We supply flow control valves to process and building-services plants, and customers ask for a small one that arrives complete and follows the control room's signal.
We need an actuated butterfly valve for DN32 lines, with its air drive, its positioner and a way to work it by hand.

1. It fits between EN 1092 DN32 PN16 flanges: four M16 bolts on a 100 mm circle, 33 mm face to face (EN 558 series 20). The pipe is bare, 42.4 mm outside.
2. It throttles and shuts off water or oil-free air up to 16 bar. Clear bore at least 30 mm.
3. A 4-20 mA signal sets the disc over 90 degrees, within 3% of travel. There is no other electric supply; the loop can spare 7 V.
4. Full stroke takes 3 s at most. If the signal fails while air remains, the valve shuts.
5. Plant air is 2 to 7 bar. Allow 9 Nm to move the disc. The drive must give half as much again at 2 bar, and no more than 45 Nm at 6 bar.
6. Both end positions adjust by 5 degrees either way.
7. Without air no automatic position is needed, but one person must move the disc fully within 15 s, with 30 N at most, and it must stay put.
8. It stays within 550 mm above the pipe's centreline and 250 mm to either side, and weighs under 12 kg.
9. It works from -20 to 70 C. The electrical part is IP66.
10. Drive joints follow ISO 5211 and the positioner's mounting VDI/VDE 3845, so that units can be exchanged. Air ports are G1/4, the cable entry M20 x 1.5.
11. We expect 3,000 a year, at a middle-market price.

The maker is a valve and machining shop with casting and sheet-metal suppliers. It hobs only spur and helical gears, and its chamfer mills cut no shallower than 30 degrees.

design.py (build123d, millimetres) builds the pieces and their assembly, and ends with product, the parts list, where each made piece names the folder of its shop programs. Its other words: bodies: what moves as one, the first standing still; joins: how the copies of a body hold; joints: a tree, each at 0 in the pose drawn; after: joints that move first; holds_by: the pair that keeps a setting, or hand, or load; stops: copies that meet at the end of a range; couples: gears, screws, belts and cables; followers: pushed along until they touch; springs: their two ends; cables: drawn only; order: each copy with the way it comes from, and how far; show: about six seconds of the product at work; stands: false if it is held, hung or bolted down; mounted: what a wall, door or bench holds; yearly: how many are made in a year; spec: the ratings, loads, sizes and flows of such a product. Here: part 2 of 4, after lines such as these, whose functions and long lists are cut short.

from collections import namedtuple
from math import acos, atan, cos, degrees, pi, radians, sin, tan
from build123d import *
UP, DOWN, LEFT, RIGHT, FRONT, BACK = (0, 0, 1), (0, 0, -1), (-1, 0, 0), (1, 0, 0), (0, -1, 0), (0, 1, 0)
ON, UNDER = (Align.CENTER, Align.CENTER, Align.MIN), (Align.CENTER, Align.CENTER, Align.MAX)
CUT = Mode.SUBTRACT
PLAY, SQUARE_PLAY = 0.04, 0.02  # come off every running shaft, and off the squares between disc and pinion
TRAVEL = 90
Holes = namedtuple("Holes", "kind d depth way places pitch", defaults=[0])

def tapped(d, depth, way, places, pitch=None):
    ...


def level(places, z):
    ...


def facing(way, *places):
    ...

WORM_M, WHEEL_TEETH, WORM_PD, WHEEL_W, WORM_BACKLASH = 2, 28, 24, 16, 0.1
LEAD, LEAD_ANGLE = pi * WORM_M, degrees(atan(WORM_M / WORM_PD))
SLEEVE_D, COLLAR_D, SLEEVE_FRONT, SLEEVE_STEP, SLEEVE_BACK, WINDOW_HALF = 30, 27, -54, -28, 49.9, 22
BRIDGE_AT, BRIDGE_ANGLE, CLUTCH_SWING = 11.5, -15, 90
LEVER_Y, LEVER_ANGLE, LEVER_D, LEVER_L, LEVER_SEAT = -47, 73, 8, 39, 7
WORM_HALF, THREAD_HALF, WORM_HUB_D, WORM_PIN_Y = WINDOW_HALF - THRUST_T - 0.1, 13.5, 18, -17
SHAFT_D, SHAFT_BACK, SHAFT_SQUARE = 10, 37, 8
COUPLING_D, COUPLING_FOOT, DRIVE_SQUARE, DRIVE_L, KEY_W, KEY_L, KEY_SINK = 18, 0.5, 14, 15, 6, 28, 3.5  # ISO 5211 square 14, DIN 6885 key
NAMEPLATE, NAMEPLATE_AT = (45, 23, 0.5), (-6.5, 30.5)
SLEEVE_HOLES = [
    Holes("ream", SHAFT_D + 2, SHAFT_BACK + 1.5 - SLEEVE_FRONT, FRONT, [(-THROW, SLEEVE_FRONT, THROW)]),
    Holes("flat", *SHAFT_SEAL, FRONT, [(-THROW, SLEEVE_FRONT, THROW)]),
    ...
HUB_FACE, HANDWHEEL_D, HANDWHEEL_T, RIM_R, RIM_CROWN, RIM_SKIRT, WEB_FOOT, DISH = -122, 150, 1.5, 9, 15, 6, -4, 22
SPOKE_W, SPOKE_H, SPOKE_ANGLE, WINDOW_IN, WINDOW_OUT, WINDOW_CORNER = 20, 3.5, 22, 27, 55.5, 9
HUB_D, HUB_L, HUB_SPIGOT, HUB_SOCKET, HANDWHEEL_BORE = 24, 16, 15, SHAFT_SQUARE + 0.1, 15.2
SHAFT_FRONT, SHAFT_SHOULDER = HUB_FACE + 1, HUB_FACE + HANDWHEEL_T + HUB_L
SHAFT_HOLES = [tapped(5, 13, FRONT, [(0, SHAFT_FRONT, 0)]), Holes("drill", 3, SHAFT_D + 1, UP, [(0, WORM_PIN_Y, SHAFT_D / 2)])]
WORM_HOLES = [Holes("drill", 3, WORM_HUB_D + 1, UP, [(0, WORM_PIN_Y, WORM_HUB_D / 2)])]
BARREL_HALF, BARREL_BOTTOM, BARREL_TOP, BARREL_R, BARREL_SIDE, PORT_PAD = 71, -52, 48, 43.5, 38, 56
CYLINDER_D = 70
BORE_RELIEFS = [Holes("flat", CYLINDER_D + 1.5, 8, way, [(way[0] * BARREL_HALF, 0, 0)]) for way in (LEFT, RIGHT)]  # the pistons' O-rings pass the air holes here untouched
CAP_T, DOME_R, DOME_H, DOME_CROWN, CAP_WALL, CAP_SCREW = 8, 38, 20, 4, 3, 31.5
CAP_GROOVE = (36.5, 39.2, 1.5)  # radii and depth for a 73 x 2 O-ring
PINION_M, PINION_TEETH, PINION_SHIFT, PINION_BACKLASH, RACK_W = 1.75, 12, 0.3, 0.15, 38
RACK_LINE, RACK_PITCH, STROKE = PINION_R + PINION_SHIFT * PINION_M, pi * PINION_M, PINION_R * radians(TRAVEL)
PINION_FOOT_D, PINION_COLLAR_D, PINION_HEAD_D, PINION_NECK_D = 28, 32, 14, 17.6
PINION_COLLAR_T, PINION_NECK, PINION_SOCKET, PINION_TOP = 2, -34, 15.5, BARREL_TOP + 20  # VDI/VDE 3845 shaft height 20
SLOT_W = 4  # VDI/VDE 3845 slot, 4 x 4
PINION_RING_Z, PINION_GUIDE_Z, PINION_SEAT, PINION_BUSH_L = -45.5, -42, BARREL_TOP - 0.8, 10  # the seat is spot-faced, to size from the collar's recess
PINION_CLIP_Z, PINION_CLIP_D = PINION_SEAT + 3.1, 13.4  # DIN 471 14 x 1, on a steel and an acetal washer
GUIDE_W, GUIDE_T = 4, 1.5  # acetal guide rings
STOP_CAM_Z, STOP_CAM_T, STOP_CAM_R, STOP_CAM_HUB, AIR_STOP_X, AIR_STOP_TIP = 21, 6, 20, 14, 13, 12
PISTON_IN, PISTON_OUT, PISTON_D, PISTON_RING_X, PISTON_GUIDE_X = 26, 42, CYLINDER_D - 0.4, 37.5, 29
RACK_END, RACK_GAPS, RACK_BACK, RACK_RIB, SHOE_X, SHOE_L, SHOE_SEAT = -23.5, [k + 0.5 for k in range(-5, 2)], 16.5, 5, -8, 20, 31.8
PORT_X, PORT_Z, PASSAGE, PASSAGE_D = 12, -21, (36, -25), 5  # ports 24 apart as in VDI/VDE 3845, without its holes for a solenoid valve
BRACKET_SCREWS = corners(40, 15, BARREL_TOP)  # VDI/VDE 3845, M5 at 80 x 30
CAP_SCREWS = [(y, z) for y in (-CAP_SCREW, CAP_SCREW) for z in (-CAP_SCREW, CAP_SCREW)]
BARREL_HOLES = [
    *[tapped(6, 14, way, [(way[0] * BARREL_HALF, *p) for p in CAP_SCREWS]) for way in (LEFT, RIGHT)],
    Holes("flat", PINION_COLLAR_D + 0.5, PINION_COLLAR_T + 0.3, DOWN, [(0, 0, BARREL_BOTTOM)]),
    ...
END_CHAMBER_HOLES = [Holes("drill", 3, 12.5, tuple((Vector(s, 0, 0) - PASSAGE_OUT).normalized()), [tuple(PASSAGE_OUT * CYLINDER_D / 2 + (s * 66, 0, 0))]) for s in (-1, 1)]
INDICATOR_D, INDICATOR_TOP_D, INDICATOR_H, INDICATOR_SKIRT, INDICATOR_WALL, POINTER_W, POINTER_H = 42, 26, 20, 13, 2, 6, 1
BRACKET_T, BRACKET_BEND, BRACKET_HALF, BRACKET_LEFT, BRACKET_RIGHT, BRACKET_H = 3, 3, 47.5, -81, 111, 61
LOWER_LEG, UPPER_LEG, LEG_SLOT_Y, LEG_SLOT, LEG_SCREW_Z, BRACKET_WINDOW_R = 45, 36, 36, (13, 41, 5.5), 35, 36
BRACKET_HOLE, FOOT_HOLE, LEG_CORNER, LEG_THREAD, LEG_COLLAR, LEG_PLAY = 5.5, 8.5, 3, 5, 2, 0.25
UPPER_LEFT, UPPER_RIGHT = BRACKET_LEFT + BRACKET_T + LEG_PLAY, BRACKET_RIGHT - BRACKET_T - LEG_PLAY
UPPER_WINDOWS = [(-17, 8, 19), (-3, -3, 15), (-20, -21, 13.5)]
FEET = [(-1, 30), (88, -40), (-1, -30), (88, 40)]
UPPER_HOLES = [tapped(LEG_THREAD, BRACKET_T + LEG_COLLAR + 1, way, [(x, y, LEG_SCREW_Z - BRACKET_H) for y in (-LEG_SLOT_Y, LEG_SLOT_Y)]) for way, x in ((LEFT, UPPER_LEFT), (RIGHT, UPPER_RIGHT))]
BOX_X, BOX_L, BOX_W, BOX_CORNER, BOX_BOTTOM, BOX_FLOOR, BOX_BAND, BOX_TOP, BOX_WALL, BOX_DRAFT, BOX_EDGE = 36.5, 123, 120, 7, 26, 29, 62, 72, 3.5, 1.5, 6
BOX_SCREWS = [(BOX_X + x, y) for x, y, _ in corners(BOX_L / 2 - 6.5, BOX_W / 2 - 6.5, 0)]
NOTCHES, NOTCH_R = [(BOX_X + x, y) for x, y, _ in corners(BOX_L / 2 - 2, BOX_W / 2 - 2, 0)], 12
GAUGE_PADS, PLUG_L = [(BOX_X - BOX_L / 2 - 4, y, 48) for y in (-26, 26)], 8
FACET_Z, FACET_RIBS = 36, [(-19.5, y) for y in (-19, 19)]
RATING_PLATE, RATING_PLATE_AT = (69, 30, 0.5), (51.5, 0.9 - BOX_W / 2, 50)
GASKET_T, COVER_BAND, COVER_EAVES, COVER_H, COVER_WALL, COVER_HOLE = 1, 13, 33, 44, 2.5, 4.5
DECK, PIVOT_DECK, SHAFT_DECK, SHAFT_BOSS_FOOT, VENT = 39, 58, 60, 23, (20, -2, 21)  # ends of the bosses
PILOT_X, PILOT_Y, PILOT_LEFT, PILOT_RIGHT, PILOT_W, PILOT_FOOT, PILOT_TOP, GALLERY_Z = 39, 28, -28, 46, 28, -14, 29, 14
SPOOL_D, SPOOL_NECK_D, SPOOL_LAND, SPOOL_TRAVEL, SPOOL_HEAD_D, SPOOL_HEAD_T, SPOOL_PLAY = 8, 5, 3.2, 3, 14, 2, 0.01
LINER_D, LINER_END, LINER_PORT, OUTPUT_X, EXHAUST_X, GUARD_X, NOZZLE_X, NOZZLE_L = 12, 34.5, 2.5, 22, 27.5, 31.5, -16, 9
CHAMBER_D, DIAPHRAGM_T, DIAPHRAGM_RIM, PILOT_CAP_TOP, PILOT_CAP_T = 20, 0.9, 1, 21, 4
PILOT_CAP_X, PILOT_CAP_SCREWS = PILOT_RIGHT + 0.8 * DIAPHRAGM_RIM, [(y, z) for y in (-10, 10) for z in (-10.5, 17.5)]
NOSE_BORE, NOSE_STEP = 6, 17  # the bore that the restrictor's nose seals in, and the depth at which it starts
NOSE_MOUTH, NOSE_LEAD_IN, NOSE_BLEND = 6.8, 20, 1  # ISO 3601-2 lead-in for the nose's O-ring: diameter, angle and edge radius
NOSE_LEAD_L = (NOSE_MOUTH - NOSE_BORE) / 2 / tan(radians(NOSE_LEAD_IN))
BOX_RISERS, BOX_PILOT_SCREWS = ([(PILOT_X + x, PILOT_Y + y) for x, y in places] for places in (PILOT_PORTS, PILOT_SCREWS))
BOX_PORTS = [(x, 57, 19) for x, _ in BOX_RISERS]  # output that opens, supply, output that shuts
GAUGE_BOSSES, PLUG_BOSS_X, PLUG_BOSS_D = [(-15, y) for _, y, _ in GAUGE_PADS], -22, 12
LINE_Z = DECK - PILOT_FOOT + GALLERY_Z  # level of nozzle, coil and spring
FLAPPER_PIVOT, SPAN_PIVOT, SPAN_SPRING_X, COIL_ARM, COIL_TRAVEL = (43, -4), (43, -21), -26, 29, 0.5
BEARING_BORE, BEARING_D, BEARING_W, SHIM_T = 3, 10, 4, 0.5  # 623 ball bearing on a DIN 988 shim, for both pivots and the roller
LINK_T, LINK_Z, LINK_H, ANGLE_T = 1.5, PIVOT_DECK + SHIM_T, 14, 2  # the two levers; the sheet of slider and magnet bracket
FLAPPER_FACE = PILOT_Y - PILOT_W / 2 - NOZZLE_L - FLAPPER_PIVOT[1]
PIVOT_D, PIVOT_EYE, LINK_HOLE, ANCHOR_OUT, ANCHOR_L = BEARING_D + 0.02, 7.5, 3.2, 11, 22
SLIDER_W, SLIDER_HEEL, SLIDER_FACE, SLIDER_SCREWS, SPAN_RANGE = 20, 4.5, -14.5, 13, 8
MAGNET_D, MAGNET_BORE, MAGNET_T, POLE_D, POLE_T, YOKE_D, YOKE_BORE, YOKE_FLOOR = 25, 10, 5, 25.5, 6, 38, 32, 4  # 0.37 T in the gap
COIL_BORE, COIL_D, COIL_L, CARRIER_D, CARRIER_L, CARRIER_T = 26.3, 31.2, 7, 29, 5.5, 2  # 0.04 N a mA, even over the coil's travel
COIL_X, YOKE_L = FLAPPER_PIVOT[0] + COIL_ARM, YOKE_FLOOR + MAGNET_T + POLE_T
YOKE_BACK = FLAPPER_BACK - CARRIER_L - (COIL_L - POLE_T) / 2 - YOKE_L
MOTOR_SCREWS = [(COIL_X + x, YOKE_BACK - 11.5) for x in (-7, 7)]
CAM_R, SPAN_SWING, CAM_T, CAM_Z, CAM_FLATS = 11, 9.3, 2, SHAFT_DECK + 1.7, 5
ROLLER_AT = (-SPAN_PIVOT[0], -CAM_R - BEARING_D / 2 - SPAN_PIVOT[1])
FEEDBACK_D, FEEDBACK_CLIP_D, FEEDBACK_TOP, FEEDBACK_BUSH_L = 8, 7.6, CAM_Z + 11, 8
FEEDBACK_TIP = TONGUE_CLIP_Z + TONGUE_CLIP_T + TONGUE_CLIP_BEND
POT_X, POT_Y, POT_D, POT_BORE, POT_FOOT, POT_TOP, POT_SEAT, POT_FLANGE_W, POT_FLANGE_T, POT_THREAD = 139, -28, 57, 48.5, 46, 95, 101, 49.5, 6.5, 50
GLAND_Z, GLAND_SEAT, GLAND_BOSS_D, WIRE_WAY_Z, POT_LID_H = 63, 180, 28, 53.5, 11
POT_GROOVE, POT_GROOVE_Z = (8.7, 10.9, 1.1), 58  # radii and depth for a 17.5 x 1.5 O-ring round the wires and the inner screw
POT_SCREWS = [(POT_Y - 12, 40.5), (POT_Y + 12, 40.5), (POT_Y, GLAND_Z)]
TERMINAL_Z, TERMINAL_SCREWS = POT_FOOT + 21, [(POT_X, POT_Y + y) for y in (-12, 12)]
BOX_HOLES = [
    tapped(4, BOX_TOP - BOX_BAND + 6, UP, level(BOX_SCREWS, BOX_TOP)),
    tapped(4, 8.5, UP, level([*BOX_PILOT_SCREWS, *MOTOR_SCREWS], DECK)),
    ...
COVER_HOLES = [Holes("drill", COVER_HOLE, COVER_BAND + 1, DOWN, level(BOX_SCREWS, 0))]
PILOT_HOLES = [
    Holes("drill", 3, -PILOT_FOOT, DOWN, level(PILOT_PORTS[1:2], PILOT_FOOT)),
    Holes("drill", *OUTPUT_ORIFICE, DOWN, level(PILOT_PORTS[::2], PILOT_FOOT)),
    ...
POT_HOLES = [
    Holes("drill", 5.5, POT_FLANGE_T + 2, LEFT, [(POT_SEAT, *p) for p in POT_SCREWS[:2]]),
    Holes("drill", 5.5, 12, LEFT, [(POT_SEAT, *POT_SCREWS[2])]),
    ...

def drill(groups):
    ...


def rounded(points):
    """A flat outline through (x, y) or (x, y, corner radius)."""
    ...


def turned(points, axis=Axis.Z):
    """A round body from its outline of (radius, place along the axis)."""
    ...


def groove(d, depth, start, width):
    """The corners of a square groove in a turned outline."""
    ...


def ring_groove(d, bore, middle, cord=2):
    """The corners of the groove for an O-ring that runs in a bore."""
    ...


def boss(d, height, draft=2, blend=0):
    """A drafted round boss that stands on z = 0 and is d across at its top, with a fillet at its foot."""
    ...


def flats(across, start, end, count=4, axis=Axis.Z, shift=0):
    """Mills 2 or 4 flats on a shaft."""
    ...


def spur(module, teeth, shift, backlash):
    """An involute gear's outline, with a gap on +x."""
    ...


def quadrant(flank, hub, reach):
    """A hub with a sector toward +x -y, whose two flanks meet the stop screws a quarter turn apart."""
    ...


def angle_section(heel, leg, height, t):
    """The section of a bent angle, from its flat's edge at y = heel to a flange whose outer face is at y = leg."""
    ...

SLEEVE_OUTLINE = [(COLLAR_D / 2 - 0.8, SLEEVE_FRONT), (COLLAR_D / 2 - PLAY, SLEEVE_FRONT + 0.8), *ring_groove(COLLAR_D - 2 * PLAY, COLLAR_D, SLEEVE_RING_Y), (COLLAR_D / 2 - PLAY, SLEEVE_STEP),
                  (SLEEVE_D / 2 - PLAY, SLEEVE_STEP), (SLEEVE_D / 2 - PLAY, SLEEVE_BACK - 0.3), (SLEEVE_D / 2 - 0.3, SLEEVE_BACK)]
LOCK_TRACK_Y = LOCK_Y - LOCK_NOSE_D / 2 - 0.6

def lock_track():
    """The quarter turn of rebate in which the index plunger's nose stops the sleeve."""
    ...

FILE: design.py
def make_eccentric_sleeve():
    with BuildPart() as sleeve:
        add(turned([(0, SLEEVE_FRONT), *SLEEVE_OUTLINE, (0, SLEEVE_BACK)], Axis.Y))
        with Locations(Rot(Y=-BRIDGE_ANGLE) * Pos(BRIDGE_AT, 0, 0)):  # the window for the worm
            Box(SLEEVE_D, 2 * WINDOW_HALF, SLEEVE_D + 2, align=(Align.MAX, Align.CENTER, Align.CENTER), mode=CUT)
        with BuildSketch(Plane.XZ.offset(-SLEEVE_BACK)):
            add(lock_track())
        extrude(amount=SLEEVE_BACK - LOCK_TRACK_Y, mode=CUT)
        drill(SLEEVE_HOLES)
    return sleeve.part


WORM_TIP, WORM_ROOT = WORM_PD / 2 + WORM_M, WORM_PD / 2 - 1.2 * WORM_M

WORM_OUTLINE = [(WORM_HUB_D / 2, -WORM_HALF), (WORM_HUB_D / 2, -THREAD_HALF), (WORM_ROOT, -THREAD_HALF), (WORM_TIP, 2 - THREAD_HALF), (WORM_TIP, THREAD_HALF - 2), (WORM_ROOT, THREAD_HALF), (WORM_HUB_D / 2, THREAD_HALF), (WORM_HUB_D / 2, WORM_HALF)]


def worm_gap(r):
    return LEAD / 2 + 2 * (r - WORM_PD / 2) * tan(radians(20))


def make_worm():
    with BuildPart(mode=Mode.PRIVATE) as turn:
        with BuildSketch(Plane.XZ):
            Polygon(*[(r, s * worm_gap(r) / 2) for r, s in ((WORM_ROOT, -1), (WORM_TIP + 0.5, -1), (WORM_TIP + 0.5, 1), (WORM_ROOT, 1))], align=None)
        sweep(path=Edge.make_helix(LEAD, LEAD, WORM_PD / 2), is_frenet=True)
    with BuildPart() as worm:
        add(turned([(SHAFT_D / 2, -WORM_HALF), *WORM_OUTLINE, (SHAFT_D / 2, WORM_HALF)], Axis.Y))
        for k in range(-3, 3):
            add(Rot(X=-90) * Pos(Z=k * LEAD) * turn.part, mode=CUT)
        drill(WORM_HOLES)
    return worm.part


SHAFT_OUTLINE = [(SHAFT_D / 2 - 0.5, SHAFT_FRONT), ((SHAFT_D - PLAY) / 2, SHAFT_FRONT + 0.5), ((SHAFT_D - PLAY) / 2, SHAFT_BACK - 1), (SHAFT_D / 2 - 0.6, SHAFT_BACK)]


def make_worm_shaft():
    with BuildPart() as shaft:
        add(turned([(0, SHAFT_FRONT), *SHAFT_OUTLINE, (0, SHAFT_BACK)], Axis.Y))
        flats(SHAFT_SQUARE, SHAFT_FRONT, SHAFT_SHOULDER, axis=Axis.Y)
        drill(SHAFT_HOLES)
    return shaft.part


LEVER_OUTLINE = [(1.9, -9), (2.5, -8.4), (2.5, -1.6), (1.9, -1.6), (1.9, 0), (LEVER_D / 2, 0), (LEVER_D / 2, LEVER_L - 1), (LEVER_D / 2 - 1, LEVER_L)]


def make_clutch_lever():
    with BuildPart() as lever:
        add(turned([(0, LEVER_OUTLINE[0][1]), *LEVER_OUTLINE, (0, LEVER_L)]))
    return lever.part


def handwheel_windows():
    with BuildSketch(mode=Mode.PRIVATE) as windows:
        Circle(WINDOW_OUT)
        Circle(WINDOW_IN, mode=CUT)
        with PolarLocations(WINDOW_OUT, 3):
            Rectangle(2 * WINDOW_OUT, SPOKE_W, mode=CUT)
        fillet(windows.vertices(), WINDOW_CORNER)
    return windows.sketch


def handwheel_form(t):
    """All that lies under the pressed sheet's outer face (t = 0) or inner face (t = its thickness)."""
    r, rise = HANDWHEEL_D / 2, Vector(cos(radians(DISH)), 0, sin(radians(DISH)))
    half = [(21, 0, 6), (WINDOW_IN - 1, WEB_FOOT, 2), (57, WEB_FOOT + (58 - WINDOW_IN) * tan(radians(DISH)), 2), (60.5, RIM_CROWN, 8), (r, RIM_CROWN, RIM_R), (r, -20)]
    ridge = [(0, SPOKE_H - 2.2, 3), (3.6, SPOKE_H, 3), (7, SPOKE_H, 3), (16, SPOKE_H - 9.5)]
    with BuildPart() as form:
        with BuildSketch(Plane.XZ):
            add(rounded([(-5, -20), (-5, 0), *half]))
            offset(amount=-t)
            split(bisect_by=Plane.YZ)
        revolve(axis=Axis.Z)
        with BuildPart(mode=Mode.PRIVATE) as spoke:
            with BuildSketch(Plane((WINDOW_IN - 1, 0, WEB_FOOT), x_dir=BACK, z_dir=rise).offset(-4)):
                add(rounded(ridge + [(-p[0], *p[1:]) for p in ridge[:0:-1]]))
                offset(amount=-t)
            extrude(amount=44)
        with PolarLocations(0, 3):
            add(spoke.part)
            with PolarLocations(r + 12.3, 5, start_angle=34, angular_range=65):  # finger dents
                Cylinder(14 + t, 60, mode=CUT)
    return form.part


def handwheel_shell():
    with BuildPart() as shell:
        add(handwheel_form(0))
        add(handwheel_form(HANDWHEEL_T), mode=CUT)
        split(bisect_by=Plane.XY.offset(-RIM_SKIRT))
    return shell.part


def make_handwheel():
    with BuildPart() as wheel:
        add(handwheel_shell())
        with BuildSketch():
            add(handwheel_windows())
            Circle(HANDWHEEL_BORE / 2)
        extrude(amount=RIM_CROWN, both=True, mode=CUT)
    return wheel.part


HUB_OUTLINE = [(HUB_D / 2 - 1, -HUB_L - HANDWHEEL_T), (HUB_D / 2, 1 - HUB_L - HANDWHEEL_T), (HUB_D / 2, -HANDWHEEL_T), (HUB_SPIGOT / 2, -HANDWHEEL_T), (HUB_SPIGOT / 2, 0)]


def make_handwheel_hub():
    with BuildPart() as hub:
        add(turned([(0, HUB_OUTLINE[0][1]), *HUB_OUTLINE, (0, 0)]))
        Box(HUB_SOCKET, HUB_SOCKET, 3 * HUB_L, mode=CUT)
    return hub.part


def plate(length, height, t):
    with BuildPart() as sheet:
        with BuildSketch():
            RectangleRounded(length, height, 2)
        extrude(amount=t)
    return sheet.part


def make_nameplate():
    return plate(*NAMEPLATE)


def make_rating_plate():
    return plate(*RATING_PLATE)


# Actuator


def barrel_outline():
    """The extrusion's outside in y and z, which the caps follow."""
    shoulder, hip, foot, ridge = 39.5, -41.5, 32.5, 24
    with BuildSketch(mode=Mode.PRIVATE) as outline:
        add(rounded([(-foot, BARREL_BOTTOM, 2), (foot, BARREL_BOTTOM, 2), (foot, hip, 1), (PORT_PAD, hip, 2), (PORT_PAD, -2, 3), (BARREL_SIDE, 16, 3), (BARREL_SIDE, shoulder, 1.5), (ridge, shoulder, 1), (ridge, BARREL_TOP, 1.5),
                     (-ridge, BARREL_TOP, 1.5), (-ridge, shoulder, 1), (-BARREL_SIDE, shoulder, 1.5), (-BARREL_SIDE, hip, 2), (-foot, hip, 1)]))
        with BuildSketch() as bulge:
            Circle(BARREL_R)
            Rectangle(BARREL_R, 2 * shoulder - 20, align=(Align.MAX, Align.CENTER), mode=Mode.INTERSECT)
        fillet([v for v in outline.vertices() if abs(v.X + BARREL_SIDE) < 0.01 and abs(v.Y) < 25], 8)
    return outline.sketch


def make_actuator_body():
    with BuildPart() as barrel:
        with BuildSketch(Plane.YZ):
            add(barrel_outline())
            Circle(CYLINDER_D / 2, mode=CUT)
            with Locations(PASSAGE):
                Circle(PASSAGE_D / 2, mode=CUT)
        extrude(amount=BARREL_HALF, both=True)
        drill(BORE_RELIEFS + BARREL_HOLES + END_CHAMBER_HOLES)
    return barrel.part


def cap_casting(side):
    """The cap at +x (side 1) or -x (side -1), about the middle of its face on the body."""
    top = CAP_T + DOME_H
    with BuildPart() as cap:
        with BuildSketch(Plane.YZ):
            add(barrel_outline())
        extrude(amount=CAP_T, taper=2)
        for wall, foot, mode in ((0, CAP_T, Mode.ADD), (CAP_WALL, 0, CUT)):
            r = DOME_R - wall
            with BuildSketch() as dome:
                with BuildLine():
                    Polyline((top + DOME_CROWN - wall, 0), (foot, 0), (foot, r), (top - wall, r - 1.5))
                    TangentArc((top + DOME_CROWN - wall, 0), (top - wall, r - 1.5), tangent=(0, 1))
                make_face()
                fillet(dome.vertices().sort_by_distance((top, r, 0))[0], 4.5 - wall)
            revolve(axis=Axis.X, mode=mode)
        fillet(cap.edges().filter_by(GeomType.CIRCLE).filter_by(lambda e: abs(e.radius - DOME_R) < 0.01), 1)
        if side < 0:
            mirror(about=Plane.YZ, mode=Mode.REPLACE)
    return cap.part


def cap_holes(side):
    return [Holes("drill", 6.6, CAP_T + 1, (-side, 0, 0), [(0, *p) for p in CAP_SCREWS])]


def end_cap(side):
    inner, outer, depth = CAP_GROOVE
    with BuildPart() as cap:
        add(cap_casting(side))
        add(turned([(inner, -depth), (outer, -depth), (outer, depth), (inner, depth)], Axis.X), mode=CUT)
        drill(cap_holes(side))
    return cap.part


def make_left_cap():
    return end_cap(-1)


def make_right_cap():
    return end_cap(1)


PISTON_OUTLINE = [(PISTON_D / 2, PISTON_IN), *groove(PISTON_D, GUIDE_T - 0.17, PISTON_GUIDE_X - 0.1, GUIDE_W + 0.2), *ring_groove(PISTON_D, CYLINDER_D, PISTON_RING_X, 3), (PISTON_D / 2, PISTON_OUT - 0.5), (PISTON_D / 2 - 0.5, PISTON_OUT)]
RACK_TIP, RACK_FACE_END, SHOE_NOTCH, SHOE_GROOVE = RACK_LINE - PINION_M, 16, SHOE_L + 0.3, RACK_RIB - 0.7


def piston_casting(head=PISTON_OUTLINE):
    """The piston at +x, pistons together: a dished head, and a rack with a rib and a boss behind it."""
    with BuildPart() as piston:
        add(turned([(0, PISTON_IN), *head, (30, head[-1][1]), (29.3, PISTON_IN + 5.5, 2), (0, PISTON_IN + 5.5)], Axis.X))
        with BuildSketch(Plane.YZ.offset(PISTON_IN)):
            half = [(1 - RACK_TIP, RACK_W / 2), (-RACK_BACK, RACK_W / 2, 1.5), (-RACK_BACK, RACK_RIB / 2, 1.5), (-34.2, RACK_RIB / 2, 1.5)]
            add(rounded(half + [(p[0], -p[1], *p[2:]) for p in half[::-1]]))
        extrude(amount=RACK_END - PISTON_IN, taper=1)
    return piston.part


def make_piston():
    deep, lean = 2.25 * PINION_M, tan(radians(20))
    with BuildPart() as piston:
        add(piston_casting())
        with BuildSketch():
            Polygon((RACK_END - 5, 0), (RACK_END - 5, -RACK_TIP), (RACK_FACE_END, -RACK_TIP), (RACK_FACE_END, 0), align=None)
            with Locations(*[(k * RACK_PITCH, -RACK_TIP) for k in RACK_GAPS]):
                Trapezoid(RACK_PITCH / 2 + 2 * PINION_M * lean, deep, 70, rotation=180, align=(Align.CENTER, Align.MIN))
            with Locations((SHOE_X, -SHOE_SEAT - 4)):
                Rectangle(SHOE_NOTCH, 8)
        extrude(amount=RACK_W, both=True, mode=CUT)
    return piston.part


def make_rack_guide():
    """A shoe that straddles the rack's rib and takes the teeth's side force on the bore."""
    with BuildPart() as shoe:
        with BuildSketch(Plane.XZ.offset(SHOE_SEAT - 2.5)):
            with Locations((SHOE_X, 0)):
                Rectangle(SHOE_L, SHOE_GROOVE + 4.6)
        extrude(amount=7, taper=1.5)
        Cylinder((CYLINDER_D - 0.1) / 2, 2 * BARREL_HALF, rotation=(0, 90, 0), mode=Mode.INTERSECT)
        Box(2 * BARREL_HALF, 2 * SHOE_SEAT, SHOE_GROOVE, mode=CUT)
    return shoe.part


PINION_TIP_D = PINION_M * (PINION_TEETH + 2 + 2 * PINION_SHIFT)
PINION_FOOT, PINION_FIT = BARREL_BOTTOM + 0.2, PINION_HEAD_D - 2 * PLAY  # with room for the nickel, and for the anodising under the bush

PINION_OUTLINE = [
    (PINION_COLLAR_D / 2, PINION_FOOT), (PINION_COLLAR_D / 2, PINION_FOOT + PINION_COLLAR_T), (PINION_FOOT_D / 2 - 0.1, PINION_FOOT + PINION_COLLAR_T),
    *ring_groove(PINION_FOOT_D - 0.2, PINION_FOOT_D, PINION_RING_Z), *groove(PINION_FOOT_D - 0.2, GUIDE_T - 0.07, PINION_GUIDE_Z - 0.1, GUIDE_W + 0.2),
    (PINION_FOOT_D / 2 - 0.1, PINION_NECK - 0.6), (PINION_FOOT_D / 2 - 0.7, PINION_NECK), (PINION_NECK_D / 2, PINION_NECK), (PINION_NECK_D / 2, -RACK_W / 2 - 1), (PINION_TIP_D / 2, -RACK_W / 2 - 1),
    (PINION_TIP_D / 2, STOP_CAM_Z), (PINION_NECK_D / 2, STOP_CAM_Z), (PINION_NECK_D / 2, STOP_CAM_Z + STOP_CAM_T), (PINION_FIT / 2, STOP_CAM_Z + STOP_CAM_T),
    *groove(PINION_FIT, (PINION_FIT - PINION_CLIP_D) / 2, PINION_CLIP_Z, 1.1), (PINION_FIT / 2, PINION_TOP - 1.2), (PINION_FIT / 2 - 0.7, PINION_TOP)]
PINION_HOLES = [Holes("drill", DRIVE_SQUARE, PINION_SOCKET + 2, DOWN, [(0, 0, PINION_FOOT)])]


def make_pinion():
    with BuildPart() as pinion:
        add(turned([(0, PINION_FOOT), *PINION_OUTLINE, (0, PINION_TOP)]))
        with BuildSketch(Plane.XY.offset(-RACK_W / 2 - 1)):
            Circle(PINION_TIP_D)
            add(spur(PINION_M, PINION_TEETH, PINION_SHIFT, PINION_BACKLASH), mode=CUT)
        extrude(amount=STOP_CAM_Z + RACK_W / 2 + 1, mode=CUT)
        flats(DRIVE_SQUARE, STOP_CAM_Z, STOP_CAM_Z + STOP_CAM_T)
        drill(PINION_HOLES)
        with Locations((0, 0, PINION_FOOT)):
            Box(DRIVE_SQUARE, DRIVE_SQUARE, PINION_SOCKET, align=ON, mode=CUT)
        with Locations((0, 0, PINION_TOP)):
            Box(SLOT_W, PINION_HEAD_D, SLOT_W, align=UNDER, mode=CUT)
    return pinion.part


def make_stop_cam():
    with BuildPart() as cam:
        with BuildSketch():
            add(quadrant(AIR_STOP_TIP, STOP_CAM_HUB, STOP_CAM_R), rotation=-90)
            RectangleRounded(DRIVE_SQUARE + 0.2, DRIVE_SQUARE + 0.2, 1.5, mode=CUT)
        extrude(amount=STOP_CAM_T)
    return cam.part


def make_indicator():
    """About the top of the pinion. Its two pointers lie along the disc."""
    w, low, top = INDICATOR_WALL, -INDICATOR_SKIRT, INDICATOR_H - INDICATOR_SKIRT
    with BuildPart() as indicator:
        add(turned([(0, w), (6.9, w, 0.8), (7.1, top), (INDICATOR_TOP_D / 2, top, 1), (INDICATOR_D / 2, low + 2), (INDICATOR_D / 2, low), (INDICATOR_D / 2 - w, low), (INDICATOR_D / 2 - w, low + 1.5),
                    (INDICATOR_TOP_D / 2 - 1.4, top - w, 1), (9.1, top - w, 1), (8.6, -10), (7.15, -10), (7, 0), (0, 0)]))
        with BuildPart():
            with BuildSketch(Plane.XZ):
                add(rounded([(9, top - 0.5), (9.2, top + POINTER_H), (INDICATOR_TOP_D / 2 + POINTER_H, top + POINTER_H, 1), (INDICATOR_D / 2 - 0.3, low + 4.5), (INDICATOR_D / 2 - 0.3, low + 2), (INDICATOR_TOP_D / 2 - 0.5, top - 0.5)]))
                mirror(about=Plane.YZ)
            extrude(amount=POINTER_W, both=True)
            with BuildSketch(Plane.XY.offset(low)):
                Rectangle(2 * INDICATOR_D, POINTER_W)
            extrude(amount=INDICATOR_H + 2 * POINTER_H, taper=1.5, mode=Mode.INTERSECT)
        Box(SLOT_W - 0.1, PINION_HEAD_D + 1, SLOT_W - 1, align=UNDER)  # keys in both ends of the pinion's slot
        with BuildSketch(Plane.XY.offset(w)):
            Rectangle(SLOT_W + 0.2, FEEDBACK_D + 0.4)
        extrude(amount=-w - SLOT_W, taper=-1, mode=CUT)
    return indicator.part


# Brackets


def channel(left, right, leg):
    """A bent U that stands on z = 0, with rounded corners on its legs."""
    t, r = BRACKET_T, BRACKET_BEND
    with BuildPart(mode=Mode.PRIVATE) as u:
        with BuildSketch(Plane.XZ):
            add(rounded([(left, leg), (left, 0, r + t), (right, 0, r + t), (right, leg), (right - t, leg), (right - t, t, r), (left + t, t, r), (left + t, leg)]))
        extrude(amount=BRACKET_HALF, both=True)
        fillet(u.edges().filter_by(Axis.X).group_by(Axis.Z)[-1], LEG_CORNER)
    return u.part


def make_lower_bracket():
    low, high, width = LEG_SLOT
    with BuildPart() as bracket:
        add(channel(BRACKET_LEFT, BRACKET_RIGHT, LOWER_LEG))
        Hole(BRACKET_WINDOW_R)
        with Locations(*level(BRACKET_SCREWS, 0)):
            Hole(BRACKET_HOLE / 2)
        with BuildSketch(Plane.YZ):
            with Locations(*[(y, (low + high) / 2) for y in (-LEG_SLOT_Y, LEG_SLOT_Y)]):
                SlotOverall(high - low, width, rotation=90)
        extrude(amount=BRACKET_RIGHT, both=True, mode=CUT)
    return bracket.part


def make_upper_bracket():
    with BuildPart() as bracket:
        add(channel(UPPER_LEFT, UPPER_RIGHT, UPPER_LEG), rotation=(180, 0, 0))
        for x, y, r in UPPER_WINDOWS + [(x, y, FOOT_HOLE / 2) for x, y in FEET]:
            with Locations((x, y)):
                Hole(r)
        for holes in UPPER_HOLES:  # drawn collars for the threads
            with facing(holes.way, *holes.places):
                Cylinder((LEG_THREAD + BRACKET_T) / 2, BRACKET_T + LEG_COLLAR, align=UNDER)
        drill(UPPER_HOLES)
    return bracket.part


# Positioner


def box_outline(inset=0, notch=0, places=NOTCHES):
    with BuildSketch(mode=Mode.PRIVATE) as outline:
        with Locations((BOX_X, 0)):
            RectangleRounded(BOX_L - 2 * inset, BOX_W - 2 * inset, max(BOX_CORNER - inset, 1))
        if notch:
            with Locations(*places):
                Circle(notch, mode=CUT)
            fillet(outline.vertices(Select.LAST), 3.5)
    return outline.sketch


def box_casting(stock=0):
    with BuildPart() as box:
        with BuildSketch(Plane.XY.offset(BOX_TOP)):
            add(box_outline())
        extrude(amount=BOX_BOTTOM - BOX_TOP, taper=1)
        fillet(box.faces().sort_by(Axis.Z)[0].edges(), BOX_EDGE)
        facet = Plane((BOX_X - BOX_L / 2 + 0.6, 0, FACET_Z), z_dir=(1, 0, 1))  # the slope under the gauge ports
        split(bisect_by=facet)
        with BuildSketch(Plane.XY.offset(BOX_BOTTOM + BOX_EDGE)):  # the skirt that ties the feet
            add(rounded([(-4, -46, 1.5), (92, -46, 6), (92, 46, 6), (76, 46, 1.5), (76, 41.6, 1.5), (87.6, 41.6, 2), (87.6, -41.6, 2), (1, -41.6, 2), (1, -30), (-4, -30)]))
        extrude(amount=3 - BOX_BOTTOM - BOX_EDGE, taper=1.5)
        with facing(DOWN, *level(FEET, BOX_BOTTOM + BOX_EDGE)):
            add(boss(13.5, BOX_BOTTOM + BOX_EDGE + stock, 1.5))
        with facing(DOWN, (FEET[0][0] + 7, FEET[0][1], BOX_FLOOR)):  # a web to the first air passage
            add(boss(7, 14))
        with BuildSketch(Plane.XY.offset(FACET_Z)):  # ribs on the slope
            with Locations(*FACET_RIBS):
                RectangleRounded(9, 5, 1)
        extrude(amount=-17, taper=1.5)
        with BuildPart(mode=CUT) as hollow:
            with BuildSketch(Plane.XY.offset(BOX_TOP)):
                add(box_outline(BOX_WALL, NOTCH_R + BOX_WALL, NOTCHES[::3]))
            extrude(amount=BOX_FLOOR - BOX_TOP, taper=BOX_DRAFT)
            fillet(hollow.faces().sort_by(Axis.Z)[0].edges(), 2.2)
            split(bisect_by=facet.offset(BOX_WALL))
            with Locations(*level(BOX_SCREWS[1:3], BOX_FLOOR)):  # posts for the cover's right screws
                add(boss(8.2, BOX_TOP - BOX_FLOOR, 1), mode=CUT)
            with BuildSketch(Plane.XY.offset(PIVOT_DECK + 1)):  # bosses behind the gauge ports
                with Locations(*[(x - 4, y) for x, y in GAUGE_BOSSES]):
                    SlotCenterToCenter(8, 9)
                with Locations(*[(PLUG_BOSS_X, y) for _, y in GAUGE_BOSSES]):  # wider round the plugs' threads
                    Circle(PLUG_BOSS_D / 2)
            extrude(amount=BOX_FLOOR - PIVOT_DECK - 1, taper=-1, mode=CUT)
            with Locations(*[(BOX_X + BOX_L / 2 - BOX_WALL, y, BOX_FLOOR) for y, _ in POT_SCREWS[:2]]):  # bosses that keep the outer junction screws blind
                add(boss(9, 17), mode=CUT)
        with Locations(*level(NOTCHES[::3], -2)):  # the left corners are hollowed under the cover's screws
            add(boss(2 * NOTCH_R, BOX_BAND + 2, 1), mode=CUT)
        with facing(DOWN, *level(BOX_SCREWS[::3], BOX_BAND)):
            add(boss(9, 4))
        for x, y, foot in ((0, 0, SHAFT_BOSS_FOOT), VENT):
            with facing(DOWN, (x, y, BOX_BOTTOM)):
                add(boss(16, BOX_BOTTOM - foot + stock, blend=1))
        with BuildSketch(Plane.XZ.offset(-BOX_W / 2 + 1.5)):  # the three air passages under the floor
            with Locations(*[(x, z) for x, _, z in BOX_PORTS]):
                add(rounded([(-9.4, 9.5), (-8.6, -9, 8.4), (8.6, -9, 8.4), (9.4, 9.5)]))
        extrude(amount=BOX_W / 2 - 1.5 - PILOT_Y + 8)
        for d, top, places in ((16, SHAFT_DECK, [(0, 0)]), (8, PIVOT_DECK, [FLAPPER_PIVOT, SPAN_PIVOT]), (10.5, DECK, BOX_RISERS), (8.5, DECK, [*BOX_PILOT_SCREWS, *MOTOR_SCREWS])):
            with Locations(*level(places, BOX_FLOOR)):
                add(boss(d, top - BOX_FLOOR + stock, 1.5, 1))
        with BuildSketch(Plane.YZ.offset(BOX_X - BOX_L / 2 + 2)):  # pads of the two gauge ports
            with Locations(*[p[1:] for p in GAUGE_PADS]):
                RectangleRounded(18.5, 18.5, 1.5)
        extrude(amount=-6, taper=3)
        with BuildSketch(Plane.YZ.offset(BOX_X + BOX_L / 2 - 2)):  # pad for the junction box
            add(rounded([(POT_Y - 17, 34, 2), (POT_Y + 17, 34, 2), (POT_Y + 17, 70, 2), (POT_Y - 17, 70, 2)]))
        extrude(amount=POT_SEAT + stock - BOX_X - BOX_L / 2 + 2, taper=3)
        with BuildSketch(Plane(RATING_PLATE_AT, x_dir=RIGHT, z_dir=FRONT)):
            RectangleRounded(RATING_PLATE[0] + 1.5, RATING_PLATE[1] + 1.5, 2.5)
        extrude(amount=2, mode=CUT)
        if stock:
            extrude(box.faces().sort_by(Axis.Z)[-1], stock)
    return box.part


PORT_CORE = [(0, 5), (5.9, 5), (4.6, PILOT_Y - 4 - BOX_PORTS[0][1], 2), (0, PILOT_Y - 4 - BOX_PORTS[0][1])]


def make_positioner_base():
    with BuildPart() as box:
        add(box_casting())
        with facing(BACK, *BOX_PORTS):
            add(turned(PORT_CORE), mode=CUT)
        drill(BOX_HOLES)
    return box.part


def cover_casting():
    with BuildPart() as cover:
        with BuildSketch():
            add(box_outline())
        extrude(amount=COVER_BAND, taper=BOX_DRAFT)
        for wall, mode in ((0, Mode.ADD), (COVER_WALL, CUT)):
            with BuildPart(mode=mode):
                with BuildSketch():
                    add(box_outline(1.5 + wall, NOTCH_R + wall))
                extrude(amount=COVER_H + 1, taper=BOX_DRAFT)
                with BuildSketch(Plane.YZ.offset(BOX_X)):  # the roof
                    half = [(BOX_W / 2, 0), (BOX_W / 2, COVER_EAVES - wall), (42 - 0.4 * wall, COVER_EAVES + 1 - wall, 2 + wall), (32 - 0.4 * wall, COVER_H - wall, 5 - wall)]
                    add(rounded(half + [(-p[0], *p[1:]) for p in half[::-1]]))
                extrude(amount=BOX_L, both=True, mode=Mode.INTERSECT)
        with BuildSketch(Plane.XY.offset(22)):  # grip flutes
            with Locations((BOX_X, 0)):
                with GridLocations(12, BOX_W - 2, 5, 2):
                    RectangleRounded(8, 3.8, 0.8)
        extrude(amount=COVER_H - 22, taper=-BOX_DRAFT, mode=CUT)
    return cover.part


def make_positioner_cover():
    with BuildPart() as cover:
        add(cover_casting())
        drill(COVER_HOLES)
    return cover.part


def make_cover_gasket():
    with BuildPart() as gasket:
        with BuildSketch():
            add(box_outline(0.2))
            add(box_outline(BOX_WALL + 0.3, NOTCH_R + BOX_WALL), mode=CUT)
            with Locations(*BOX_SCREWS):
                Circle(COVER_HOLE / 2, mode=CUT)
        extrude(amount=GASKET_T)
    return gasket.part


def pot_casting(stock=0):
    """The junction box, parted at the axis of its gland."""
    r, lean = POT_D / 2, tan(radians(1.2))
    with BuildPart() as pot:
        with Locations((POT_X, POT_Y)):
            add(turned([(0, POT_FOOT), (r - 0.5, POT_FOOT, 4), (r, GLAND_Z), (r - (POT_TOP + stock - GLAND_Z) * lean, POT_TOP + stock), (0, POT_TOP + stock)]))
        with facing(RIGHT, (POT_X, POT_Y, GLAND_Z)):
            Cylinder(GLAND_BOSS_D / 2, GLAND_SEAT + stock - POT_X, align=ON)
        for width, reach, low in ((POT_FLANGE_W, POT_FLANGE_T + 1, 35), (17, 13, POT_FOOT + 1)):  # the flange and its neck
            for end in (low, 70):
                with BuildSketch(Plane.XY.offset(GLAND_Z)):
                    with Locations((POT_SEAT + reach, POT_Y)):
                        Rectangle(reach + 3, width, align=(Align.MAX, Align.CENTER))
                extrude(amount=end - GLAND_Z, taper=1.5)
        split(bisect_by=Plane.YZ.offset(POT_SEAT - stock))
        fillet(pot.edges().filter_by(Axis.X).group_by(Axis.Z)[0], 2)
        with Locations((POT_SEAT, POT_Y, 40)):  # the lobe under the flange
            add(turned([(0, -stock), (12, -stock), (12, POT_FLANGE_T - 0.4, 1), (0, POT_FLANGE_T + 0.1)], Axis.X))
        with BuildPart():  # a rib under the floor
            with BuildSketch(Plane.XY.offset(POT_FOOT + 1)):
                with Locations((POT_SEAT + 3, POT_Y)):
                    Rectangle(POT_X + 16 - POT_SEAT, 3.4, align=(Align.MIN, Align.CENTER))
            extrude(amount=-16, taper=2)
            split(bisect_by=Plane((POT_X + 16, 0, POT_FOOT), z_dir=(-1, 0, 3.6)))
        with BuildSketch(Plane.XY.offset(POT_FOOT)):  # and an oval pad across it
            with Locations((POT_X, POT_Y)):
                SlotOverall(32, 9, rotation=90)
        extrude(amount=-0.6, taper=10)
        with Locations((POT_X, POT_Y)):
            add(turned([(0, POT_FOOT + 3.5), (POT_BORE / 2 - 1.5, POT_FOOT + 3.5, 2), (POT_BORE / 2 - 0.3, POT_TOP), (POT_BORE / 2 - 0.3, POT_TOP + 1), (0, POT_TOP + 1)]), mode=CUT)
        with Locations(*level(TERMINAL_SCREWS, POT_FOOT + 3.5)):
            add(boss(6.5, TERMINAL_Z - POT_FOOT - 3.5, blend=1))
    return pot.part


POT_THREAD_L, POT_SEAL_L = 10, 3
POT_MOUTH = [(POT_THREAD / 2 + 0.6, 0), (POT_THREAD / 2 + 0.1, -0.8), (POT_THREAD / 2 + 0.1, -POT_SEAL_L)]  # the plain bore for the lid's O-ring


def make_junction_box():
    inner, outer, depth = POT_GROOVE
    with BuildPart() as pot:
        add(pot_casting())
        with Locations((POT_X, POT_Y, POT_TOP)):
            Cylinder(POT_THREAD / 2, POT_THREAD_L + 3, align=UNDER, mode=CUT)
            add(turned([(0, 0), *POT_MOUTH, (0, -POT_SEAL_L)]), mode=CUT)
        with facing(RIGHT, (POT_SEAT, POT_Y, POT_GROOVE_Z)):
            add(ring(2 * inner, 2 * outer, depth), mode=CUT)
        drill(POT_HOLES)
    return pot.part


POT_LID_SKIRT = [(POT_THREAD / 2 - 1, -POT_THREAD_L), (POT_THREAD / 2, 1 - POT_THREAD_L), *groove(POT_THREAD, 1.1, -POT_SEAL_L, POT_SEAL_L)[:3]]


def pot_lid_casting(skirt=POT_LID_SKIRT):
    r = POT_D / 2 - 0.7
    with BuildPart() as lid:
        add(turned([(0, POT_LID_H - 4), (r - 2, POT_LID_H - 7), (r - 0.2, 2), (r, skirt[-1][1]), *skirt[::-1], (21.5, skirt[0][1]), (20.8, 1, 2), (0, POT_LID_H - 7)]))
        with BuildSketch(Plane.XY.offset(1)):  # six lugs for a bar
            Circle(r - 0.8)
            Circle(r - 6, mode=CUT)
            with PolarLocations(0, 3):
                Rectangle(POT_D, 9, mode=CUT)
        extrude(amount=POT_LID_H - 1, taper=7)
    return lid.part


def make_junction_lid():
    return pot_lid_casting()


def make_pilot_block():
    with BuildPart() as block:
        with Locations((PILOT_LEFT, 0, PILOT_FOOT)):
            Box(PILOT_RIGHT - PILOT_LEFT, PILOT_W, PILOT_TOP - PILOT_FOOT, align=(Align.MIN, Align.CENTER, Align.MIN))
        drill(PILOT_HOLES)
        with Locations((0, 0, PILOT_TOP - NOSE_STEP)):
            add(turned([(0, 0), (NOSE_MOUTH / 2, 0), (NOSE_BORE / 2, -NOSE_LEAD_L, NOSE_BLEND), (NOSE_BORE / 2, -2 * NOSE_LEAD_L), (0, -2 * NOSE_LEAD_L)]), mode=CUT)
    return block.part


LINER_PORTS, LINER_FIT, LINER_GROOVE = (-OUTPUT_X, 0, OUTPUT_X, EXHAUST_X), LINER_D - PLAY, (0.8, 3)
LINER_OUTLINE = [(LINER_FIT / 2, PILOT_LEFT), *[p for x in LINER_PORTS for p in groove(LINER_FIT, LINER_GROOVE[0], x - LINER_GROOVE[1] / 2, LINER_GROOVE[1])], (LINER_FIT / 2, LINER_END)]
LINER_HOLES = [Holes("drill", LINER_PORT, LINER_D, UP, [(x, 0, LINER_FIT / 2 - LINER_GROOVE[0]) for x in LINER_PORTS])]


def make_spool_liner():
    with BuildPart() as liner:
        add(turned([(SPOOL_D / 2, PILOT_LEFT), *LINER_OUTLINE, (SPOOL_D / 2, LINER_END)], Axis.X))
        drill(LINER_HOLES)
    return liner.part

SPOOL_LANDS, SPOOL_FIT = [(x - SPOOL_LAND / 2, x + SPOOL_LAND / 2) for x in (-OUTPUT_X, OUTPUT_X, GUARD_X)], SPOOL_D - SPOOL_PLAY


def spool_outline(land=SPOOL_FIT):
    lands = [p for a, b in SPOOL_LANDS for p in ((SPOOL_NECK_D / 2, a), (land / 2, a), (land / 2, b), (SPOOL_NECK_D / 2, b))]
    return [*lands[1:], (SPOOL_NECK_D / 2, PILOT_RIGHT - SPOOL_HEAD_T), (SPOOL_HEAD_D / 2, PILOT_RIGHT - SPOOL_HEAD_T), (SPOOL_HEAD_D / 2, PILOT_RIGHT - 0.4), (SPOOL_HEAD_D / 2 - 0.4, PILOT_RIGHT)]


def make_spool():
    """In the middle of its travel. The third land keeps the exhaust from the back of the diaphragm."""
    with BuildPart() as spool:
        add(turned([(0, SPOOL_LANDS[0][0]), *spool_outline(), (0, PILOT_RIGHT)], Axis.X))
    return spool.part


def pilot_cap_outline():
    return rounded([(-PILOT_W / 2, PILOT_FOOT, 2), (PILOT_W / 2, PILOT_FOOT, 2), (PILOT_W / 2, PILOT_CAP_TOP, 2), (-PILOT_W / 2, PILOT_CAP_TOP, 2)])


def make_diaphragm():
    """About the spool's axis on the block's end; its rim is the cap's gasket."""
    rim, head, rise, t = CHAMBER_D / 2, SPOOL_HEAD_D / 2, SPOOL_TRAVEL / 2, DIAPHRAGM_T
    with BuildPart() as diaphragm:
        with BuildSketch():
            add(pilot_cap_outline())
            Circle(rim, mode=CUT)
            with Locations(*PILOT_CAP_SCREWS, (0, GALLERY_Z)):
                Circle(LINK_HOLE / 2, mode=CUT)
        extrude(amount=DIAPHRAGM_RIM)
        add(turned([(0, rise), (head, rise, 0.5), (rim, 0), (rim, DIAPHRAGM_RIM), (head + 0.2, rise + t, 1), (0, rise + t)]))
    return diaphragm.part


PILOT_CAP_DISH, PILOT_CAP_SLOT = PILOT_RIGHT + SPOOL_TRAVEL / 2 + DIAPHRAGM_T - PILOT_CAP_X, (GALLERY_Z + 3, 3, 2.5)  # the slot leads the air from the gallery
PILOT_CAP_HOLES = [Holes("flat", CHAMBER_D, PILOT_CAP_DISH, DOWN, [(0, 0, 0)]), Holes("drill", 3.4, PILOT_CAP_T + 1, DOWN, level(PILOT_CAP_SCREWS, 0))]


def make_pilot_cap():
    length, width, depth = PILOT_CAP_SLOT
    with BuildPart() as cap:
        extrude(pilot_cap_outline(), PILOT_CAP_T)
        with BuildSketch():
            with Locations((0, GALLERY_Z / 2)):
                SlotOverall(length, width, rotation=90)
        extrude(amount=depth, mode=CUT)
        drill(PILOT_CAP_HOLES)
    return cap.part


RESTRICTOR_TIP, RESTRICTOR_RING_Z, RESTRICTOR_THREAD, RESTRICTOR_HEAD, DRIVER_SLOT, FILTER = -22.5, -19, (-2, -9), (13, 3.5), 1.6, (3, 1.5)
RESTRICTOR_OUTLINE = [(2.6, RESTRICTOR_TIP), (2.95, RESTRICTOR_TIP + 0.6), *groove(5.9, 0.9, RESTRICTOR_RING_Z - 0.8, 1.6), (2.95, RESTRICTOR_THREAD[1]), (3.3, RESTRICTOR_THREAD[1]), (4, RESTRICTOR_THREAD[1] + 0.7),
                      *groove(8, 0.7, RESTRICTOR_THREAD[0], 2)[:3], (RESTRICTOR_HEAD[0] / 2, 0), (RESTRICTOR_HEAD[0] / 2, RESTRICTOR_HEAD[1])]
RESTRICTOR_HOLES = [
    Holes("drill", 2, 8.5, DOWN, [(0, 0, RESTRICTOR_TIP)]),
    Holes("ream", FILTER[0] - 0.08, FILTER[1], DOWN, [(0, 0, RESTRICTOR_TIP)]),
    Holes("drill", 0.4, 2.5, RIGHT, [(2.95, 0, GALLERY_Z - PILOT_TOP)]),
]


def make_restrictor():
    """Screws out of the block's top, with its filter, to be cleaned."""
    with BuildPart() as restrictor:
        add(turned([(0, RESTRICTOR_TIP), *RESTRICTOR_OUTLINE, (0, RESTRICTOR_HEAD[1])]))
        with Locations((0, 0, RESTRICTOR_HEAD[1])):
            Box(DRIVER_SLOT, RESTRICTOR_HEAD[0], DRIVER_SLOT, align=UNDER, mode=CUT)
        drill(RESTRICTOR_HOLES)
    return restrictor.part


NOZZLE_AF, NOZZLE_HEAD = 7, 4
NOZZLE_OUTLINE = [(1.9, -6.5), (2.5, -5.9), (2.5, -1.6), (1.9, -1.6), (1.9, 0), (4.1, 0), (4.1, NOZZLE_HEAD), (2, NOZZLE_HEAD), (2, NOZZLE_L - 2), (1, NOZZLE_L)]
NOZZLE_HOLES = [Holes("drill", 2, 12, DOWN, [(0, 0, NOZZLE_OUTLINE[0][1])]), Holes("drill", 1.5, 4.5, UP, [(0, 0, NOZZLE_L)])]


def make_nozzle():
    with BuildPart() as nozzle:
        add(turned([(0, NOZZLE_OUTLINE[0][1]), *NOZZLE_OUTLINE, (0, NOZZLE_L)]))
        flats(NOZZLE_AF, 0, NOZZLE_HEAD, 2)
        drill(NOZZLE_HOLES)
    return nozzle.part


LINE_UP = LINE_Z - LINK_Z
FLAPPER_LEG, FLAPPER_BLADE = (SPAN_SPRING_X - 4, PIVOT_EYE, -PIVOT_EYE), (COIL_ARM + 5, 3.5)  # the leg's two ends and front edge; the blade's end and lower edge
FLAPPER_HOLES = [(SPAN_SPRING_X, 2), (COIL_ARM, LINK_HOLE)]  # for the spring's hook and the coil's screw


def make_flapper():
    """About its pivot."""
    left, right, front = FLAPPER_LEG
    with BuildPart() as flapper:
        with BuildSketch(Plane.YZ.offset(left)):
            add(angle_section(front, FLAPPER_FACE, LINK_H, LINK_T))
        extrude(amount=right - left)
        fillet(flapper.edges().filter_by(Axis.Z).group_by(Axis.Y)[0], 2)
        with BuildSketch(Plane.XZ.offset(-FLAPPER_FACE)):
            Polygon((right, FLAPPER_BLADE[1]), FLAPPER_BLADE, (FLAPPER_BLADE[0], LINK_H), (right, LINK_H), align=None)
        extrude(amount=LINK_T)
        Hole(PIVOT_D / 2)
        drill([Holes("drill", d, LINK_T + 1, BACK, [(x, FLAPPER_FACE, LINE_UP)]) for x, d in FLAPPER_HOLES])
    return flapper.part


CARRIER_HOLES = [Holes("flat", COIL_BORE, CARRIER_L - CARRIER_T, UP, [(0, 0, CARRIER_L)]), Holes("drill", LINK_HOLE, CARRIER_L + 1, UP, [(0, 0, CARRIER_L)])]


def make_coil_carrier():
    """The coil is glued on its rim. The screw that holds it on the flapper is also the flapper's back stop."""
    with BuildPart() as carrier:
        Cylinder(CARRIER_D / 2, CARRIER_L, align=ON)
        drill(CARRIER_HOLES)
    return carrier.part


YOKE_HOLES = [Holes("flat", MAGNET_D + 0.2, YOKE_L - YOKE_FLOOR, UP, [(0, 0, YOKE_L)]), Holes("drill", 4.2, YOKE_L + 1, UP, [(0, 0, YOKE_L)])]
YOKE_DEPTH = YOKE_L - YOKE_FLOOR - 0.5  # the last half millimetre centres the magnet


def make_yoke():
    with BuildPart() as yoke:
        Cylinder(YOKE_D / 2, YOKE_L, align=ON)
        drill([Holes("flat", YOKE_BORE, YOKE_DEPTH, UP, [(0, 0, YOKE_L)]), *YOKE_HOLES])
    return yoke.part


POLE_OUTLINE = [(MAGNET_BORE / 2 - 0.4, -2), (MAGNET_BORE / 2 - 0.1, -1.7), (MAGNET_BORE / 2 - 0.1, 0), (POLE_D / 2, 0), (POLE_D / 2, POLE_T)]
POLE_HOLES = [tapped(4, POLE_T + 3.5, DOWN, [(0, 0, POLE_OUTLINE[0][1])])]


def make_pole_plate():
    with BuildPart() as pole:
        add(turned([(0, POLE_OUTLINE[0][1]), *POLE_OUTLINE, (0, POLE_T)]))
        drill(POLE_HOLES)
    return pole.part


MOTOR_BRACKET_W, MOTOR_BRACKET_HEEL, MOTOR_BRACKET_H, MOTOR_HOLE = 24, -17, LINE_Z - DECK + 8, 5  # the holes leave room to centre the yoke on the coil
MOTOR_FEET = [(x - COIL_X, y - YOKE_BACK) for x, y in MOTOR_SCREWS]


def make_motor_bracket():
    """About the foot of the face that bears the yoke."""
    with BuildPart() as bracket:
        with BuildSketch(Plane.YZ):
            add(angle_section(MOTOR_BRACKET_HEEL, 0, MOTOR_BRACKET_H, ANGLE_T))
        extrude(amount=MOTOR_BRACKET_W / 2, both=True)
        with Locations(*MOTOR_FEET, Plane((0, 0, LINE_Z - DECK), z_dir=BACK)):
            Hole(MOTOR_HOLE / 2)
    return bracket.part


def span_arm():
    (x, y), e = ROLLER_AT, PIVOT_EYE
    with BuildSketch(mode=Mode.PRIVATE) as arm:
        add(rounded([(x - 5, -e, 3), (e, -e, 3), (e, e, 3), (x + 12, e), (x + 5, y + 5, 3), (x - 5, y + 5, 3)]))
        with Locations(ROLLER_AT):
            Circle(LINK_HOLE / 2, mode=CUT)
        with Locations((SPAN_SPRING_X, 0)):
            SlotCenterToCenter(SLIDER_SCREWS + SPAN_RANGE, LINK_HOLE, mode=CUT)
    return arm.sketch


def make_span_lever():
    """About its pivot."""
    with BuildPart() as lever:
        extrude(span_arm(), LINK_T, dir=UP)
        Hole(PIVOT_D / 2)
    return lever.part


SLIDER_HOLES, SLIDER_H = [tapped(3, ANGLE_T + 1.5, UP, [(s * SLIDER_SCREWS / 2, 0, ANGLE_T) for s in (-1, 1)])], ANGLE_T + LINK_H


def make_span_slider():
    """Two screws clamp it under the lever's slot, which sets the span. The spring's anchor goes in or out of it between two thumb nuts, which sets the zero."""
    with BuildPart() as slider:
        with BuildSketch(Plane.YZ):
            add(angle_section(SLIDER_HEEL, SLIDER_FACE, SLIDER_H, ANGLE_T))
        extrude(amount=SLIDER_W / 2, both=True)
        with facing(FRONT, (0, SLIDER_FACE, ANGLE_T + LINE_UP)):
            Hole(LINK_HOLE / 2)
        drill(SLIDER_HOLES)
    return slider.part


def make_feedback_cam():
    """Swings the span lever evenly over the quarter turn; the edge lies half a roller inside the roller's path."""
    path = [(Vector(SPAN_PIVOT) + Vector(ROLLER_AT).rotate(Axis.Z, SPAN_SWING * a / TRAVEL)).rotate(Axis.Z, -a) for a in range(-15, 106, 15)]
    with BuildPart() as cam:
        with BuildSketch():
            with BuildLine():
                for k in range(0, 8, 2):
                    ThreePointArc(*path[k:k + 3])
                ThreePointArc(path[-1], (5, 15), path[0])
            make_face()
            offset(amount=-BEARING_D / 2, kind=Kind.INTERSECTION)
            with BuildSketch(mode=CUT):
                Circle(3.1)
                Rectangle(CAM_FLATS + 0.2, 8, mode=Mode.INTERSECT)
        extrude(amount=CAM_T)
    return cam.part


FEEDBACK_CLIP_Z, FEEDBACK_CLIP_W = SHAFT_BOSS_FOOT - 0.95, 0.9  # DIN 471 8 x 0.8
FEEDBACK_OUTLINE = [(FEEDBACK_D / 2 - 0.5, FEEDBACK_TIP), ((FEEDBACK_D - PLAY) / 2, FEEDBACK_TIP + 0.5), *groove(FEEDBACK_D - PLAY, (FEEDBACK_D - PLAY - FEEDBACK_CLIP_D) / 2, FEEDBACK_CLIP_Z, FEEDBACK_CLIP_W),
                    ((FEEDBACK_D - PLAY) / 2, CAM_Z - 0.8), (FEEDBACK_D / 2 - 0.45, CAM_Z), (3, CAM_Z), (3, FEEDBACK_TOP - 0.7), (2.3, FEEDBACK_TOP)]
